Hand-over note after a visit to a gift and homeware chain.

They want a clear, upright jewellery organiser for the dressing table. Their customers keep earrings, chains and rings in separate boxes, where things tangle and get forgotten. They expect 50,000 a year and will pay 8 euros ex works, packed.

What it must do:
- Hold 80 pairs of earrings, about half on hooks and half on posts of 0.7 to 1 mm. They may stand 17 mm proud of whatever carries them, on either side.
- Hold 20 closed chains of up to 450 mm, and 10 rings up to 23 mm tall with their stones.
- Give one soft, open space of at least 100 x 100 mm, 22 mm deep, for bracelets and watches.
- Carry 400 g of hanging and 500 g of lying jewellery.
- Measure no more than 145 mm wide, 160 mm deep with handles and 270 mm high. Empty, it may weigh 900 g, for their parcel rate.
- Be used from the front only, as it often stands between a mirror and a wall.
- Whatever opens must hold itself up, loaded, 75 mm in front of the case. With everything full and open that far, the organiser must not tip.
- Opening and closing should take no more than 3 N anywhere in the travel. A handle must survive a 30 N tug if something jams.
- Shut, at least four fifths of the front should be closed against dust.
- It must stay clear for years beside a bedroom window.

We are an ordinary housewares firm: sheet fabrication, injection moulding, woodwork, sewing and packing in house. Nearby suppliers do wire and sheet metal, die casting, plating, printing, carton and board cutting, foam, glass and standard hardware.

The designer's answer:

**What the numbers ask for**

Eighty pairs are 160 openings, half for hooks and half for posts. The load will not spread evenly, so I allow 150 g on each hanging surface and 300 g in each tray, against averages of 133 and 250 g in the layout below. The hard cases are a full hanging surface drawn out, and a light case with everything open at once.

**Hanging surfaces that come forward**

Only the front is free. A carousel in a 145 mm case has a radius of about 70 mm. With six leaves at 60 degrees, two earrings 17 mm proud fit between neighbours only beyond 17 / tan 30° = 29 mm from the axis. That leaves at most 6 x 41 = 246 mm of useful width. Three flat panels that slide forward give about 3 x 120 = 360 mm, so I take panels.

Each panel holds 65 earrings. Two panels give 130, which is too few. Four in a 145 mm case leave 140.4 / 8 - 1 = 16.5 mm beside each plate, short of 17. Three at 41.5 mm pitch leave 19 mm or more in a case only 130 mm wide.

Rings and bracelets lie in two drawers below, one above the other. Each level takes 33.7 mm, and the case comes to 245 mm. A third drawer would make it 279 mm.

**One clear moulding for the case**

A case cemented from sheet needs its walls, shelf, ledges and six tracks placed by hand, which the 8 euro price does not allow. I mould it in one piece, with the cores drawn through the open front. Polystyrene is cheaper but yellows in daylight, so the material is acrylic.

The walls are 2.3 mm and the back is 2.8 mm. Walls of 4 mm would be stiffer, but add about 180 g and take the product past 900 g.

The floor runs 28 mm out past the mouth as a lip 123 mm wide, with rounded corners. If it ended at the mouth, the lower drawer's front would rest on the table from about 70 mm. The lip also moves the edge about which the case can tip. With the whole 18 N of the full organiser on that edge, it bends at 18 x 28 / 109 mm³ = 4.6 MPa.

With 0.5 degrees of draft, each broad face moves 1.1 mm over the 123.7 mm depth. The shelf therefore grows from 1.5 mm at the mouth to 3.7 mm at the back. The upper drawer runs on two 8 mm ledges; a full second shelf would cost another 41 g.

**Tracks that stay close in a tapering bay**

The panels are rectangular, but the bay opens toward the mouth. Running on the bare shelf and roof, a panel would have 0.4 mm of top play at the back and 2.6 mm at the front. Each groove therefore has a narrow sill with only 0.1 degrees of draft, which holds the play to 0.8 mm. Low kerbs in the lower grooves keep side play between 0.3 and 0.7 mm. Ribs 4.5 mm high hold the plate upright.

When a panel overhangs, its rear top corner bears on the upper sill. At 75 mm out the play there is about 0.66 mm over 47 mm, a droop of 0.8 degrees before the case flexes.

**What a panel carries**

The plate is 2 mm acrylic with 32 slots of 7 x 2.5 mm for hooks and 33 holes of 2 mm for posts. Above them is a window with eight teeth, which make nine notches. A closed 450 mm chain, pushed half through the window, hangs 113 mm on each side; there are 144 mm below the notches. Two small hearts are pierced beside the window.

A 38.5 mm strip across the front edge closes the bay, with 3 mm to the next strip. The panel is moulded with its parting in the plate's plane, and pins form the openings.

**Drawers that are soft inside and out**

A moulded drawer would need another large tool and still have to be lined. I use die-cut chipboard with 3 mm walls and a 1.5 mm base, glued at interlocking corners and wrapped in 0.5 mm velvet. The velvet is also the sliding face. Outside, a drawer measures 127 x 122.2 x 29.5 mm, with 0.5 mm a side at the back of the bay.

The lower drawer is open, with a velvet-covered card as its floor. The upper one has a divider. On one side is a tray; on the other, seven velvet-covered foam rolls of 17.5 mm lie at 17 mm pitch, so neighbours press on a ring. Rolls, card and divider form one pad that lifts out and bares the knob's screw.

**Handles**

Each panel has a faceted acrylic knob, cemented over a moulded peg 5 mm thick and 9.5 mm long. A 30 N tug puts 30 / 140 mm² = 0.2 MPa on the cement.

Velvet over board is a poor base for cement, so the drawer knobs are screwed from inside. They are zinc die castings, tapped M2.5 and nickel plated. At 0.1 N m the screw clamps with about 200 N, and an 8 mm washer spreads this to 4.6 MPa on the board.

**Bought parts**

These are the M2.5 x 8 pan head screws to ISO 7045 and the 8 x 0.5 mm washers. The screw enters the knob by 8 - 0.5 - 3 - 0.5 = 4 mm, in 5.5 mm of thread.

**Order of assembly**

1. Trim and inspect the clear mouldings, and cement the crystal knobs to the panels.
2. Glue each drawer's walls round its base, wrap them, and add the underside sheet and the lined floor.
3. Fit washer and screw from inside and spin the metal knob on.
4. Build the ring pad on the bench and press it dry into the upper drawer.
5. Slide in the panels, then the lower and upper drawers. Work all five slides, and pack with the leaflet.

**Check against the brief**

- Earrings: met, with 96 slots and 99 holes. Columns are 13.6 mm apart, so wide earrings take more than one place.
- Room beside the plates: met, 19 mm nominal and 18.5 mm with two shut panels leaning together. The margin is thin when two panels are 85 mm out and swing together: about 17.2 mm is left at the front column.
- Chains: met, 27 notches. Long chains hang across the earrings below.
- Rings: met. Six slits take two each, with 26.4 mm of height at the rear slit.
- Open space: met, 116 x 114 mm and 25 mm deep behind the bare screw head.
- Jewellery load: to be tested.
- Size: met, 130 wide, 157 deep over the lip (142 over the knobs) and 245 mm high.
- Mass: met on an estimate of 790 g, to be weighed. That is 21 percent over my own aim of 650 g. The lip accounts for 9 g.
- Front access: met, as all three panels and both drawers come right out through the mouth.
- Holding up at 75 mm: met by calculation for the lower drawer; to be tested for the upper drawer and the panels. The lower drawer's weight then lies 15 mm in front of the mouth, and the lip reaches 28 mm. If its jewellery lies more than about 15 mm ahead of the middle, the drawer rocks on the lip until its back meets the ledges, 1.9 mm up. Its front then sinks 1.9 x 50 / 77 = 1.2 mm, and the table is 2.3 mm down. I estimate that a full panel holds itself to 89 mm with all three out. The rearmost holes are therefore filled with the panel in the hand.
- Tipping: met by calculation, at rest and with the jewellery spread evenly. About the lip's front edge, the case and everything open at 75 mm give 4.2 N x 106 mm + 13.9 N x 13 mm = 630 N mm. Drawing the last panel takes 2.7 N at its knob, 156 mm up, or 420 N mm, so no hand is needed on the case. Without the lip only 4.2 N x 80 mm - 10.1 N x 15 mm = 180 N mm would be left, and the case would tip at rest with the panels and the upper drawer about 90 mm out. With it, everything at 90 mm takes 13.9 N x 2 mm = 28 N mm, against the case's 450 N mm. The case does still tip if a drawn panel's edge is pressed down with more than about 13 N.
- Pull of 3 N: missed beyond about 76 mm. With friction of 0.4, a full panel needs 2.7 N at 75 mm and 3.6 N at 85 mm; the full upper drawer needs about 4 N at 85 mm. Past 75 mm the other hand must carry the panel or drawer, which takes its weight off the tracks and ledges, and the leaflet in the box must say so. That does not meet the need, which stays open: either releasable stops, not in the model yet, end the travel at 75 mm, or the buyer agrees to two hands beyond it. Up to 75 mm the pull hangs on a guessed friction; to be tested.
- Tug of 30 N: to be tested, above all at the drawers' glued corners.
- Closed front: met, about 89 percent.
- Clarity beside a window: to be tested; acrylic is chosen for it.
- 50,000 a year: not shown. It means 100,000 wrapped drawers and 350,000 covered rolls, whose hand time must be worked out.
- Price: not costed. The one-piece case, the shared drawer boards and the absence of catches and stops serve it.

Some weak spots are still open. The upper grooves have no kerbs and open to 2.4 mm of side play at the mouth. The 0.1 degree faces need draw polishing and a check for scuffing. The thick root of the shelf may show sink. A drawer pushed at one corner may bind when far out. The lip may crack if the case is dropped on it; if a packed sample shows this, the carton must be padded there.

To do before release:

1. Pull and press a full sample with everything open.
2. Measure the pull of full panels and drawers up to 75 mm, also with a drawer pushed at one corner. If one binds, its side play or guides must change.
3. Settle the travel beyond 75 mm with the buyer, or draw the stops.
4. Cost the packed product, hand work included, against the 8 euros.
5. Drop a packed sample on its lip.

design.py (build123d, millimetres) builds the pieces and their assembly, and ends with product, the parts list, where each made piece names the folder of its shop programs. Its other words: bodies: what moves as one, the first standing still; joins: how the copies of a body hold; joints: a tree, each at 0 in the pose drawn; stops: copies that meet at the end of a range; order: each copy with the way it comes from, and how far; show: about six seconds of the product at work; comes_out: pulls right out; carries: the load of its use; yearly: how many are made in a year; spec: the ratings, loads, sizes and flows of such a product.

FILE: design.py
"""Clear jewellery organiser: three sliding earring panels over two velvet drawers."""
from math import radians, tan

from build123d import *


# Shell: sizes at the mouth, which lies at x = 0
WIDTH, DEPTH, HEIGHT, WALL, BACK_WALL = 130, 126.5, 245, 2.3, 2.8
EDGE_R, CORNER_R = 1, 0.6
FLOOR_LIP, FLOOR_LIP_R = 28, 8  # the floor runs on past the mouth: its reach, and its corners in plan
DRAFT, RUN_DRAFT = 0.5, 0.1  # on deep faces, and on the tracks' narrow, draw-polished running faces
SLOPE, RUN_SLOPE = tan(radians(DRAFT)), tan(radians(RUN_DRAFT))
BAY_W, BAY_D = WIDTH - 2 * WALL, DEPTH - BACK_WALL
LEDGE_Z, SHELF_Z, ROOF_Z = 36, 69.7, HEIGHT - WALL
SHELF_T, LEDGE_W = 1.5, 8  # shelf and ledges thicken toward the back with the draft
TRACK_W, RIB_H, RIB_SETBACK, RIB_END_R = 8.6, 4.5, 2.8, 4
SILL_W, SILL_H, SILL_RAMP = 3, 0.1, 1.2  # rail in each groove: width of its foot at the mouth, height at the back
SILL_Z = SHELF_Z + BAY_D * SLOPE + SILL_H  # at the back
KERB_W, KERB_H, KERB_ANGLE = 1.2, 1.8, 25  # close guides at the foot of the lower grooves
SIDE_PLAY, TOP_PLAY, LEAD_IN = 0.3, 0.4, 0.4

# Panels
PANEL_PITCH = 41.5
PANEL_YS = (-PANEL_PITCH, 0, PANEL_PITCH)
PLATE_T = 2
STRIP_W, STRIP_T, STRIP_R = 38.5, 2, 2
PANEL_H = ROOF_Z - BAY_D * SLOPE - SILL_H - TOP_PLAY - SILL_Z
STRIP_H = PANEL_H - TOP_PLAY
FIELD_X, COLUMNS, COLUMN_PITCH = -65.5, 8, 13.6
FIELD_Z, SLOT_ROWS, ROW_PITCH = 6.5, 4, 31.2
SLOT_L, SLOT_W, HOLE_D = 7, 2.5, 2
STUD_Z, STUDS, STUD_PITCH = -56.5, 9, 10.2
WINDOW_Z, WINDOW_W, WINDOW_H = 59, 93, 13
TEETH, TOOTH_PITCH, TOOTH_W, TOOTH_H = 8, 10.5, 4, 4.5
HEART, HEART_RIM_R = 3.2, 5
PEG_D, PEG_L = 5, 9.5

# Crystal knob
FOOT_D, FOOT_T, NECK_D, NECK_Z = 15, 1.5, 9, 3.5
FACETS, GEM_D, GIRDLE_Z, GIRDLE_H, TABLE_D, GEM_H = 10, 17.5, 7.5, 2, 10, 13.5  # the cut
STAR_R, STAR_ANGLE = 4.2, 38
SOCKET_D, SOCKET_L = PEG_D + 0.2, 10  # with room for the cement

# Drawers: sizes over the velvet
DRAWER_L, DRAWER_W, DRAWER_H = 127, 122.2, 29.5
UPPER_OUT, LOWER_OUT = 30, 83
CLOTH = 0.5
FOLD_R = 2 * CLOTH  # velvet creases tight on the boards' square edges, and is folded round here
SEAM, SEAM_AT = 0.2, 2.5
BOARD, BASE_T, CARD = 3, 1.5, 1
FINGER, TENON, JOINT_PLAY = 9, 40, 0.4
TURN_IN = 15
RIM = BOARD + 2 * CLOTH
CORE_L, CORE_W = DRAWER_L - 2 * CLOTH, DRAWER_W - 2 * CLOTH
CORE_Z, CORE_H = 2 * CLOTH, DRAWER_H - 3 * CLOTH
INNER_L, INNER_W = DRAWER_L - 2 * RIM, DRAWER_W - 2 * RIM
LINER_Z, LINER_T = CORE_Z + BASE_T, CARD + 2 * CLOTH
KNOB_Z = CORE_Z + CORE_H / 2
PAD_Z = LINER_Z + BASE_T  # the roll card lies on the bare base
DIVIDER_W, DIVIDER_H = 5, DRAWER_H - CLOTH - PAD_Z
HALF_W, HALF_Y = (INNER_W - DIVIDER_W) / 2, (INNER_W + DIVIDER_W) / 4  # the compartments beside the divider
ROLLS = 7
FOAM_D, BED = 16.5, 0.2  # cord inside each ring roll, and how far a roll is pressed onto its glue
ROLL_PITCH, ROLL_L = INNER_L / ROLLS, HALF_W
ROLL_Z = PAD_Z + CLOTH + FOAM_D / 2 - BED

# Metal knob
FLANGE_D, FLANGE_T, FLANGE_RISE, STEM_D = 11.5, 1, 0.8, 4.6
FLANGE_DRAFT = 0.1  # under the flange
HEAD_D, HEAD_T, KNOB_H = 9.4, 5.8, 10.2
THREAD_D, TAP_DRILL_D, THREAD_L, DRILL_L = 2.5, 2.05, 5.5, 7  # M2.5
SCREW_L, SCREW_HEAD_D, SCREW_HEAD_H, SCREW_HOLE_D = 8, 5, 2.1, 3  # ISO 7045
WASHER_D, WASHER_BORE, WASHER_T = 8, 2.7, 0.5  # spreads the screw's clamp over the board
WASHER_HOLE_D = WASHER_D + 0.5  # in the velvet
NOTCH_L, NOTCH_H = SCREW_HEAD_H + JOINT_PLAY, KNOB_Z + SCREW_HEAD_D / 2 + JOINT_PLAY - PAD_Z  # the divider clears the head

UP = (Align.CENTER, Align.MIN)
ON_FLOOR = (Align.CENTER, Align.CENTER, Align.MIN)


def track(kerbs):
    """Two ribs on z = 0. The sill between them rises against the wall's draft, so the plate's play stays small."""
    root, tip, nose = -BAY_D - WALL / 2, -RIB_SETBACK, -LEAD_IN
    groove = lambda x, slope: (PLATE_T + SIDE_PLAY) / 2 + (x + BAY_D) * slope
    with BuildPart() as sill:
        with BuildSketch(Plane.XZ):
            crest = [(x, SILL_H + (x + BAY_D) * (SLOPE - RUN_SLOPE)) for x in (nose - SILL_RAMP, root)]
            Polygon((root, -SILL_H), (nose, -SILL_H), *crest, align=None)
        extrude(amount=-TRACK_W)
        with BuildSketch(Plane.YZ), Locations((SILL_W / 2, 0)):  # flanks of 45 degrees leave no slit beside the narrow crest
            Polygon((-RIB_H, -RIB_H), (RIB_H, -RIB_H), (-RIB_H, RIB_H), align=None)
        extrude(amount=DEPTH, dir=(-1, SLOPE / 2, 0), mode=Mode.INTERSECT)
    with BuildPart() as ribs:
        if kerbs:  # their sloping tops and ends lead the plate in
            with BuildSketch(Plane.YZ.offset(tip)), Locations((groove(tip, RUN_SLOPE), 0)):
                Polygon((0, -SHELF_T / 2), (KERB_W, -SHELF_T / 2), (KERB_W, KERB_H + KERB_W), (0, KERB_H), align=None)
            extrude(amount=tip - root, dir=(-1, -RUN_SLOPE, RUN_SLOPE))
            with Locations(Pos(tip, groove(tip, SLOPE)) * Rot(0, 0, KERB_ANGLE)):
                Box(TRACK_W, TRACK_W, TRACK_W, align=(Align.CENTER, Align.MAX, Align.CENTER), mode=Mode.SUBTRACT)
        with BuildSketch(Plane.XY.offset(-SHELF_T / 2)):
            Polygon(*[(x, groove(x, SLOPE)) for x in (root, tip)],
                    *[(x, TRACK_W / 2 - (x + BAY_D) * SLOPE) for x in (tip, root)], align=None)
        extrude(amount=RIB_H + SHELF_T / 2)
        with BuildSketch(Plane.XZ):
            with Locations((tip, RIB_H)):
                RectangleRounded(2 * DEPTH, 3 * RIB_H, RIB_END_R, align=Align.MAX)
        extrude(amount=TRACK_W, both=True, mode=Mode.INTERSECT)
        add(sill.part)
        mirror(about=Plane.XZ)
    return ribs.part


def make_shell():
    lower, upper = track(kerbs=True), track(kerbs=False)
    rooms = [(BAY_W, WALL, LEDGE_Z - SHELF_T), (BAY_W, LEDGE_Z, SHELF_Z - SHELF_T), (BAY_W, SHELF_Z, ROOF_Z),
             (BAY_W - 2 * LEDGE_W, LEDGE_Z - LEDGE_W, LEDGE_Z + LEDGE_W)]
    with BuildPart() as shell:
        with BuildSketch(Plane.YZ):
            Rectangle(WIDTH, HEIGHT, align=UP)
        extrude(amount=-DEPTH)
        draft(shell.faces().filter_by(Axis.X, reverse=True), Plane.YZ, -DRAFT)
        fillet(shell.edges().filter_by_position(Axis.X, -DEPTH - 1, -1), EDGE_R)
        for width, low, high in rooms:  # two drawer bays, the panel bay, the opening between the ledges
            with BuildPart(mode=Mode.SUBTRACT) as room:
                with BuildSketch(Plane.YZ):
                    with Locations((0, low)):
                        Rectangle(width, high - low, align=UP)
                extrude(amount=-BAY_D)
                draft(room.faces().filter_by(Axis.X, reverse=True), Plane.YZ, -DRAFT)
                fillet(room.edges().filter_by_position(Axis.X, -DEPTH, -1), CORNER_R)
        lips = shell.edges().filter_by(Axis.Y).group_by(Axis.X)[-1]
        fillet(lips.filter_by_position(Axis.Z, 2 * WALL, LEDGE_Z + WALL), CORNER_R)  # the ledges' ends spare the velvet
        with BuildPart() as floor_lip:  # carries the drawn lower drawer and keeps the case from tipping
            with BuildSketch(Plane.YZ):
                Rectangle(BAY_W - 2 * EDGE_R, WALL, align=UP)
            extrude(amount=FLOOR_LIP, dir=(1, 0, -SLOPE))
            draft(floor_lip.faces().filter_by(Axis.Y), Plane.YZ, DRAFT)
            fillet(floor_lip.edges().filter_by(Axis.Z).group_by(Axis.X)[-1], FLOOR_LIP_R)
            fillet(floor_lip.edges().filter_by(Axis.Y).group_by(Axis.X)[-1].sort_by(Axis.Z)[-1], CORNER_R)
        for y in PANEL_YS:
            add(Pos(0, y, SHELF_Z) * Rot(0, DRAFT, 0) * lower)
            add(Pos(0, y, ROOF_Z) * Rot(180, DRAFT, 0) * upper)
    return shell.part


def make_panel():
    """A flat plate behind a front strip. The origin is the middle of the strip's face."""
    root = -STRIP_T / 2
    hearts = [Location((FIELD_X + s * WINDOW_W / 2, WINDOW_Z + WINDOW_H), -s * 45) for s in (-1, 1)]
    with BuildSketch() as heart:
        Rectangle(HEART, HEART, rotation=45)
        with PolarLocations(HEART / 2, 2, 45, 180):
            Circle(HEART / 2)
    with BuildSketch() as window:  # necklaces lie in the nine notches between its teeth
        with Locations((FIELD_X, WINDOW_Z)):
            RectangleRounded(WINDOW_W, WINDOW_H, EDGE_R, align=UP)
            with GridLocations(TOOTH_PITCH, 0, TEETH, 1):
                SlotOverall(2 * TOOTH_H, TOOTH_W, rotation=90, mode=Mode.SUBTRACT)
        with Locations(hearts):
            Circle(HEART_RIM_R, mode=Mode.SUBTRACT)
    with BuildPart() as panel:
        with Locations((root, 0)):
            Box(BAY_D + root, PLATE_T, PANEL_H, align=(Align.MAX, Align.CENTER, Align.CENTER))
        fillet(panel.edges().filter_by(Axis.Y).group_by(Axis.X)[0], CORNER_R)
        with BuildSketch(Plane.XZ):
            add(window.sketch)
            with Locations(hearts):
                add(heart.sketch)
            with Locations((FIELD_X, FIELD_Z)):
                with GridLocations(COLUMN_PITCH, ROW_PITCH, COLUMNS, SLOT_ROWS):
                    SlotOverall(SLOT_L, SLOT_W, rotation=90)
                with GridLocations(COLUMN_PITCH, ROW_PITCH, COLUMNS, SLOT_ROWS - 1):
                    Circle(HOLE_D / 2)  # for earring posts of 0.7 to 1 mm
            with Locations((FIELD_X, STUD_Z)), GridLocations(STUD_PITCH, 0, STUDS, 1):
                Circle(HOLE_D / 2)
        extrude(amount=PLATE_T, both=True, mode=Mode.SUBTRACT)
        with BuildPart() as strip:
            Box(STRIP_T, STRIP_W / 2, STRIP_H, align=(Align.MAX, Align.MIN, Align.CENTER))
            draft(strip.faces().filter_by(Axis.Y, reverse=True), Plane.XZ, -DRAFT)
            fillet(strip.edges().filter_by(Axis.X).group_by(Axis.Y)[-1], STRIP_R)
            fillet(strip.edges().filter_by(Axis.Z).group_by(Axis.Y)[-1], CORNER_R)  # neighbours slip past each other
            with BuildSketch():  # blend into the plate
                with Locations((-STRIP_T, PLATE_T / 2)):
                    Rectangle(2 * CORNER_R, 2 * CORNER_R)
                    with Locations((-CORNER_R, CORNER_R)):
                        Circle(CORNER_R, mode=Mode.SUBTRACT)
            extrude(amount=STRIP_H / 2 - CORNER_R, both=True)
            mirror(about=Plane.XZ)
        with Locations(Plane.YZ.offset(root)):
            Cone(PEG_D / 2, PEG_D / 2 - (PEG_L - root) * SLOPE, PEG_L - root, align=ON_FLOOR)
        chamfer(panel.edges().sort_by(Axis.X)[-1], LEAD_IN)
    return panel.part


def make_crystal_knob():
    rings = [(NECK_Z, NECK_D / 2 + 0.5), (GIRDLE_Z, GEM_D / 2), (GIRDLE_Z + GIRDLE_H, GEM_D / 2), (GEM_H, TABLE_D / 2)]
    with BuildPart() as knob:
        for z, radius in rings:
            with BuildSketch(Plane.XY.offset(z)):
                RegularPolygon(radius, FACETS)
        loft(ruled=True)
        with Locations((0, 0, GEM_H)), PolarLocations(STAR_R, FACETS):  # star facets round the table
            Box(GEM_D, GEM_D, GEM_H, rotation=(0, STAR_ANGLE, 0), align=ON_FLOOR, mode=Mode.SUBTRACT)
        with BuildSketch(Plane.XZ):
            Polygon((0, 0), (FOOT_D / 2, 0), (FOOT_D / 2, FOOT_T), (NECK_D / 2, NECK_Z - 1), (NECK_D / 2, NECK_Z), (0, NECK_Z), align=None)
        revolve()
        Cone(SOCKET_D / 2, SOCKET_D / 2 - SOCKET_L * SLOPE, SOCKET_L, align=ON_FLOOR, mode=Mode.SUBTRACT)
    return knob.part


def make_drawer_base():
    with BuildPart() as base:
        with BuildSketch():
            Rectangle(CORE_L - 2 * BOARD, CORE_W - 2 * BOARD)
            Rectangle(CORE_L, TENON)
            Rectangle(TENON, CORE_W)
        extrude(amount=BASE_T)
    return base.part


def make_drawer_side():
    with BuildPart() as side:
        with BuildSketch():
            Rectangle(CORE_L - 2 * BOARD, CORE_H)
            Rectangle(CORE_L, FINGER)
            with Locations((0, -CORE_H / 2)):
                Rectangle(TENON + JOINT_PLAY, BASE_T, align=UP, mode=Mode.SUBTRACT)
        extrude(amount=BOARD)
    return side.part


def make_drawer_end():
    """Front and back are alike, so the box takes its wrap and knob either way round."""
    with BuildPart() as end:
        with BuildSketch():
            Rectangle(CORE_W, CORE_H)
            with GridLocations(CORE_W - BOARD, 0, 2, 1):
                Rectangle(BOARD, FINGER + JOINT_PLAY, mode=Mode.SUBTRACT)
            with Locations((0, -CORE_H / 2)):
                Rectangle(TENON + JOINT_PLAY, BASE_T, align=UP, mode=Mode.SUBTRACT)
            Circle(SCREW_HOLE_D / 2, mode=Mode.SUBTRACT)
        extrude(amount=BOARD)
    return end.part


def cloth_round(width, height):
    """Section of velvet folded round a board, from x = 0 back to -width and from y = 0 up."""
    with BuildSketch() as section:
        with Locations((-width / 2, height / 2)):
            RectangleRounded(width, height, FOLD_R)
            RectangleRounded(width - 2 * CLOTH, height - 2 * CLOTH, FOLD_R - CLOTH, mode=Mode.SUBTRACT)
    return section.sketch


def wall_cloth(length):
    """Velvet on one wall, whose face is x = 0: under the base, up, over the rim and down inside, with mitred ends."""
    loop = cloth_round(RIM, DRAWER_H - CLOTH)
    with BuildPart() as cloth:
        with BuildSketch(Plane.XZ):
            with Locations((0, CLOTH)):
                add(loop)
            with Locations((-FOLD_R, CLOTH)):
                Rectangle(RIM, LINER_Z - CLOTH, align=(Align.MAX, Align.MIN), mode=Mode.SUBTRACT)
                Rectangle(TURN_IN, CLOTH, align=(Align.MAX, Align.MIN))
        extrude(amount=length / 2 - FOLD_R, both=True)
        with BuildSketch():
            half = (length - SEAM) / 2
            Polygon((0, -half), (0, half), (-half, 0), align=None)
        extrude(amount=DRAWER_H, mode=Mode.INTERSECT)
    return cloth.part


def make_drawer_wrap():
    end, side = wall_cloth(DRAWER_W), wall_cloth(DRAWER_L)
    with BuildPart() as wrap:
        with BuildSketch(Plane.XY.offset(CLOTH + FOLD_R)):
            RectangleRounded(DRAWER_L, DRAWER_W, FOLD_R)
            RectangleRounded(CORE_L, CORE_W, FOLD_R - CLOTH, mode=Mode.SUBTRACT)
        extrude(amount=DRAWER_H - CLOTH - 2 * FOLD_R)
        with PolarLocations(DRAWER_L / 2, 2):
            add(end)
        with PolarLocations(DRAWER_W / 2, 2, 90):
            add(side)
        with Locations((DRAWER_L / 2, SEAM_AT - DRAWER_W / 2)):  # the two ends meet at the front left corner
            Box(2 * SEAM_AT, SEAM, DRAWER_H, align=(Align.CENTER, Align.MAX, Align.MIN), mode=Mode.SUBTRACT)
        with Locations(Pos(INNER_L / 2, 0, KNOB_Z) * Rot(0, -90, 0)):
            CounterBoreHole(SCREW_HOLE_D / 2, WASHER_HOLE_D / 2, RIM / 2, 2 * RIM)
    return wrap.part


def make_underside_sheet():
    with BuildPart() as sheet:
        with BuildSketch():
            RectangleRounded(DRAWER_L - 2 * FOLD_R, DRAWER_W - 2 * FOLD_R, FOLD_R)
        extrude(amount=CLOTH)
    return sheet.part


def make_liner_card(width=INNER_W):
    with BuildPart() as card:
        Box(INNER_L - 2 * FOLD_R, width - 2 * FOLD_R, CARD, align=ON_FLOOR)
    return card.part


def liner_hem(length):
    """One edge of the liner, at x = 0, folded under the card and mitred."""
    half = length / 2 - FOLD_R - SEAM
    with BuildPart() as hem:
        with BuildSketch(Plane.XZ):
            with Locations((-TURN_IN, LINER_T / 2)):
                SlotOverall(2 * TURN_IN, LINER_T)
                SlotOverall(2 * (TURN_IN - CLOTH), CARD, mode=Mode.SUBTRACT)
        extrude(amount=half, both=True)
        with BuildSketch():
            Polygon((0, -half - FOLD_R), (0, half + FOLD_R), (-FOLD_R - TURN_IN, half - TURN_IN),
                    (-FOLD_R - TURN_IN, TURN_IN - half), align=None)
        extrude(amount=LINER_T, mode=Mode.INTERSECT)
    return hem.part


def make_liner(width=INNER_W):
    end, side = liner_hem(width), liner_hem(INNER_L)
    with BuildPart() as liner:
        with BuildSketch(Plane.XY.offset(LINER_T)):
            Rectangle(INNER_L - 2 * FOLD_R, width - 2 * FOLD_R)
        extrude(amount=-CLOTH)
        with PolarLocations(INNER_L / 2, 2):
            add(end)
        with PolarLocations(width / 2, 2, 90):
            add(side)
    return liner.part


def make_half_liner_card():
    return make_liner_card(HALF_W)


def make_half_liner():
    return make_liner(HALF_W)


def make_divider():
    """It stands on the roll card, y = 0, and is tenoned into it."""
    with BuildPart() as divider:
        with BuildSketch():
            Rectangle(INNER_L - JOINT_PLAY, DIVIDER_H - CLOTH, align=UP)
            Rectangle(TENON, 2 * BASE_T)
            with Locations((INNER_L / 2, 0)):
                Rectangle(2 * NOTCH_L, 2 * NOTCH_H, mode=Mode.SUBTRACT)
        extrude(amount=DIVIDER_W - 2 * CLOTH)
    return divider.part


def make_divider_wrap():
    loop = cloth_round(DIVIDER_W, 2 * DIVIDER_H)
    with BuildPart() as wrap:
        with BuildSketch(Plane.YZ):
            with Locations((DIVIDER_W / 2, -DIVIDER_H)):
                add(loop)
        extrude(amount=INNER_L / 2, both=True)
        split(bisect_by=Plane.XY)
        with Locations((INNER_L / 2, 0)):
            Box(2 * NOTCH_L, 2 * DIVIDER_W, 2 * NOTCH_H, mode=Mode.SUBTRACT)
    return wrap.part


def make_roll_card():
    """Floor of the lift-out ring pad. Its edge at y = 0 is notched for the divider's tenon, and to pass the screw's head."""
    with BuildPart() as card:
        with BuildSketch():
            Rectangle(INNER_L - 2 * JOINT_PLAY, HALF_W + DIVIDER_W - CLOTH - JOINT_PLAY, align=(Align.CENTER, Align.MAX))
            Rectangle(TENON + JOINT_PLAY, 2 * (DIVIDER_W - 2 * CLOTH), mode=Mode.SUBTRACT)
            with Locations((INNER_L / 2, 0)):
                Rectangle(2 * NOTCH_L, 2 * DIVIDER_W, mode=Mode.SUBTRACT)
        extrude(amount=BASE_T)
    return card.part


def make_roll_foam():
    with BuildPart() as foam:
        Cylinder(FOAM_D / 2, ROLL_L, rotation=(90, 0, 0))
    return foam.part


def make_roll_sleeve():
    """A little fatter than the rolls' pitch, so that neighbours press on a ring. The seam lies underneath."""
    with BuildPart() as sleeve:
        with BuildSketch(Plane.XZ):
            Circle(FOAM_D / 2 + CLOTH)
            Circle(FOAM_D / 2, mode=Mode.SUBTRACT)
            Rectangle(SEAM, FOAM_D, align=(Align.CENTER, Align.MAX), mode=Mode.SUBTRACT)
        extrude(amount=ROLL_L / 2, both=True)
    return sleeve.part


def make_metal_knob(tapped=True):
    with BuildPart() as knob:
        with BuildSketch(Plane.XZ) as profile:
            Polygon((0, 0), (STEM_D / 2, 0), (FLANGE_D / 2, FLANGE_DRAFT), (FLANGE_D / 2, FLANGE_T),
                    (STEM_D / 2, FLANGE_T + FLANGE_RISE), (STEM_D / 2, KNOB_H - HEAD_T / 2), (0, KNOB_H - HEAD_T / 2), align=None)
            with Locations((0, KNOB_H - HEAD_T / 2)):
                Ellipse(HEAD_D / 2, HEAD_T / 2)
            split(bisect_by=Plane.YZ)
            fillet(profile.vertices().filter_by(lambda v: abs(v.X - STEM_D / 2) < 0.01 and v.Y > FLANGE_T), FLANGE_RISE)
            fillet(profile.vertices().group_by(Axis.X)[-1].sort_by(Axis.Y)[-1], FLANGE_T / 2)
        revolve()
        if tapped:
            with BuildSketch(Plane.XZ):
                Polygon((0, 0), (THREAD_D / 2, 0), (THREAD_D / 2, THREAD_L), (TAP_DRILL_D / 2, THREAD_L),
                        (TAP_DRILL_D / 2, DRILL_L), (0, DRILL_L + 0.3 * TAP_DRILL_D), align=None)
            revolve(mode=Mode.SUBTRACT)
    return knob.part


def make_knob_screw():
    with BuildPart() as screw:  # without its cross recess
        Cylinder(SCREW_HEAD_D / 2, SCREW_HEAD_H, align=ON_FLOOR)
        fillet(screw.edges().sort_by(Axis.Z)[-1], SCREW_HEAD_H / 2)
        Cylinder(THREAD_D / 2, SCREW_L, align=(Align.CENTER, Align.CENTER, Align.MAX))
    return screw.part


def make_knob_washer():
    with BuildPart() as washer:
        Cylinder(WASHER_D / 2, WASHER_T, align=ON_FLOOR)
        Hole(WASHER_BORE / 2)
    return washer.part

if __name__ == "__main__":
    stand = Rot(0, -DRAFT, 0)  # on its drafted floor, so floor, ledges and shelf are level
    panels = [stand * Pos(-BAY_D, y, SILL_Z) * Rot(0, RUN_DRAFT, 0) * Pos(BAY_D, 0, PANEL_H / 2) for y in PANEL_YS]
    lower, upper = drawers = [Pos(out + DRAWER_L / 2 - BAY_D - z * SLOPE, 0, z) for out, z in ((LOWER_OUT, WALL), (UPPER_OUT, LEDGE_Z))]
    both_ways = [drawer * Rot(0, 0, turn) for drawer in drawers for turn in (0, 180)]
    rolls = [upper * Pos(0, -HALF_Y, ROLL_Z) * place for place in GridLocations(ROLL_PITCH, 0, ROLLS, 1)]
    forward = Rot(0, 90, 0)
    panel, crystal_knob, metal_knob, screw = make_panel(), make_crystal_knob(), make_metal_knob(), make_knob_screw()
    base, side, end, wrap = make_drawer_base(), make_drawer_side(), make_drawer_end(), make_drawer_wrap()
    sheet, washer, foam, sleeve = make_underside_sheet(), make_knob_washer(), make_roll_foam(), make_roll_sleeve()
    assembly = Compound(children=[
        stand * make_shell(),  # Shell-1
        *[place * panel for place in panels],  # Panel
        *[place * forward * crystal_knob for place in panels],  # Crystal knob
        *[place * Pos(0, 0, CORE_Z) * base for place in drawers],  # Drawer base
        *[place * Pos(0, BOARD - CORE_W / 2, KNOB_Z) * Rot(90, 0, 0) * side for place in both_ways],  # Drawer side
        *[place * Pos(CORE_L / 2 - BOARD, 0, KNOB_Z) * Rot(90, 90, 0) * end for place in both_ways],  # Drawer end
        *[place * wrap for place in drawers],  # Drawer wrap
        *[place * sheet for place in drawers],  # Underside sheet
        lower * Pos(0, 0, LINER_Z + CLOTH) * make_liner_card(),  # Liner card-1
        lower * Pos(0, 0, LINER_Z) * make_liner(),  # Liner-1
        upper * Pos(0, HALF_Y, LINER_Z + CLOTH) * make_half_liner_card(),  # Half liner card-1
        upper * Pos(0, HALF_Y, LINER_Z) * make_half_liner(),  # Half liner-1
        *[place * Pos(DRAWER_L / 2, 0, KNOB_Z) * forward * metal_knob for place in drawers],  # Metal knob
        *[place * Pos(INNER_L / 2, 0, KNOB_Z) * Rot(0, -90, 0) * screw for place in drawers],  # Knob screw
        *[place * Pos(INNER_L / 2, 0, KNOB_Z) * forward * washer for place in drawers],  # Knob washer
        upper * Pos(0, DIVIDER_W / 2 - CLOTH, PAD_Z) * Rot(90, 0, 0) * make_divider(),  # Divider-1
        upper * Pos(0, 0, PAD_Z) * make_divider_wrap(),  # Divider wrap-1
        upper * Pos(0, DIVIDER_W / 2 - CLOTH, LINER_Z) * make_roll_card(),  # Roll card-1
        *[place * foam for place in rolls],  # Roll foam
        *[place * sleeve for place in rolls],  # Roll sleeve
    ])


def put(copy, way, travel=40):
    return {"put": [copy], "from": way, "travel": travel}


def wrapped(group, core, cloth):
    # Sleeves are wound on; the velvet of liners and divider is folded over its board
    return {"group": group, "steps": [{"put": [core]}, {"put": [cloth], "in_place": "wound"}]}


def drawer(n, card, liner):
    """The copies, joins and steps that the lower (1) and the upper (2) drawer have in common."""
    base, wrap, sheet, knob, screw, washer = own = [f"{name}-{n}" for name in (
        "Drawer base", "Drawer wrap", "Underside sheet", "Metal knob", "Knob screw", "Knob washer")]
    left, right, front, back = walls = [f"Drawer {name}-{k}" for name in ("side", "end") for k in (2 * n - 1, 2 * n)]
    glued = [*[(wall, other) for wall in walls for other in (base, wrap)], *[(a, b) for a in (left, right) for b in (front, back)],
             (wrap, base), (sheet, wrap), (liner, card), (liner, base)]
    steps = [{"put": [base]}, put(left, [0, -1, 0]), put(right, [0, 1, 0]), put(front, FRONT), put(back, [-1, 0, 0]),
             {"put": [wrap], "in_place": "wound"},  # wound round the walls, then its flaps are folded in
             put(sheet, [0, 0, -1]), wrapped(f"liner {n}", card, liner),
             put(f"@liner {n}", ABOVE), put(washer, [-1, 0, 0], 15), put(screw, [-1, 0, 0], 15),
             put(knob, FRONT, 15)]  # spun on from outside
    return own + walls + [card, liner], glued, steps


FRONT, ABOVE = [1, 0, 0], [0, 0, 1]
VELVET = "#cbc4c2 fabric"
PANEL_NUMBERS, ROLL_NUMBERS = range(1, len(PANEL_YS) + 1), range(1, ROLLS + 1)
lower_copies, lower_glued, lower_steps = drawer(1, "Liner card-1", "Liner-1")
upper_copies, upper_glued, upper_steps = drawer(2, "Half liner card-1", "Half liner-1")
upper_copies += ["Divider-1", "Divider wrap-1", "Roll card-1"]
upper_glued += [("Divider wrap-1", "Divider-1"), ("Divider-1", "Roll card-1")]
pad_steps = [{"put": ["Roll card-1"]}, wrapped("divider", "Divider-1", "Divider wrap-1"), put("@divider", ABOVE)]
for n in ROLL_NUMBERS:
    upper_copies += [f"Roll foam-{n}", f"Roll sleeve-{n}"]
    upper_glued += [(f"Roll sleeve-{n}", f"Roll foam-{n}"), (f"Roll sleeve-{n}", "Roll card-1"), (f"Roll foam-{n}", "Divider wrap-1")]
    pad_steps += [wrapped(f"roll {n}", f"Roll foam-{n}", f"Roll sleeve-{n}"), put(f"@roll {n}", ABOVE)]
upper_steps += [{"group": "ring pad", "steps": pad_steps}, put("@ring pad", ABOVE)]
ALONG_SILL = [1, 0, SLOPE - RUN_SLOPE]
slides = [*[(f"panel {n}", 0, f"Panel-{n}", ALONG_SILL) for n in PANEL_NUMBERS],
          ("lower drawer", LOWER_OUT, "Drawer wrap-1", FRONT), ("upper drawer", UPPER_OUT, "Drawer wrap-2", FRONT)]

product = {
    "name": "Acrylic jewellery organiser",
    "yearly": 50000,
    "pieces": {
        **{name: {"folder": name.lower().replace(" ", "_"), "material": material, "finish": finish} for material, finish, names in (
            ("acrylic", "clear", ("Shell", "Panel", "Crystal knob")),
            # Card is dense chipboard, and fabric is velvet
            ("card", "grey card", ("Drawer base", "Drawer side", "Drawer end", "Liner card", "Half liner card", "Divider", "Roll card")),
            ("fabric", VELVET, ("Drawer wrap", "Underside sheet", "Liner", "Half liner", "Divider wrap", "Roll sleeve")),
            ("foam", "grey foam", ("Roll foam",)),
            ("zinc", "nickel", ("Metal knob",))) for name in names},
        "Knob screw": {"bought": "ISO7045 M2.5x8", "finish": "zinc steel"},
        "Knob washer": {"bought": "large flat washer 2.7 x 8 x 0.5", "material": "steel", "finish": "zinc steel"}},
    "bodies": {"case": ["Shell-1"], **{f"panel {n}": [f"Panel-{n}", f"Crystal knob-{n}"] for n in PANEL_NUMBERS},
               "lower drawer": lower_copies, "upper drawer": upper_copies},
    "joins": [*[[f"Crystal knob-{n}", f"Panel-{n}", "glue"] for n in PANEL_NUMBERS], *[[a, b, "glue"] for a, b in lower_glued + upper_glued],
              ["Roll card-1", "Drawer base-2", "rests"]],  # wedged by its rolls, the pad lifts out with the divider and bares the knob's screw
    # Panels and drawers have no outer stop: they come right out for loading
    "joints": [{"name": name, "type": "slide", "on": "case", "moves": name, "at": [0, 0, 0], "axis": axis,
                "range": [-out, BAY_D - out], "comes_out": True} for name, out, copy, axis in slides],
    "stops": [{"joint": name, "at": -out, "between": [copy, "Shell-1"]} for name, out, copy, axis in slides],
    "order": [{"put": ["Shell-1"]},
              *[step for n in PANEL_NUMBERS for step in (
                  {"group": f"panel {n}", "steps": [{"put": [f"Panel-{n}"]}, put(f"Crystal knob-{n}", FRONT)]}, put(f"@panel {n}", ALONG_SILL, 140))],
              {"group": "lower drawer", "steps": lower_steps}, put("@lower drawer", FRONT, 140),
              {"group": "upper drawer", "steps": upper_steps}, put("@upper drawer", FRONT, 140)],
    "show": [{"move": {"lower drawer": -LOWER_OUT, "upper drawer": -UPPER_OUT}, "seconds": 1.2},
             {"move": {"panel 1": 45, "panel 2": 65, "panel 3": 85}, "seconds": 1.5},
             {"move": {"panel 1": 0, "panel 2": 0, "panel 3": 0}, "seconds": 1.2},
             {"move": {"upper drawer": 55}, "seconds": 1.1},
             {"move": {"upper drawer": 0, "lower drawer": 0}, "seconds": 1.2}],
    # Full of jewellery and all open at 75 mm, the case tips forward if a panel's edge is pressed down with more than about 13 N.
    "carries": [*[{"on": [f"Panel-{n}"], "newtons": 1.5} for n in PANEL_NUMBERS],
                {"on": ["Liner-1"], "newtons": 3}, {"on": ["Half liner-1", "Roll card-1"], "newtons": 3}],
    "spec": {"size": [None, WIDTH, HEIGHT], "grams": 790},
}
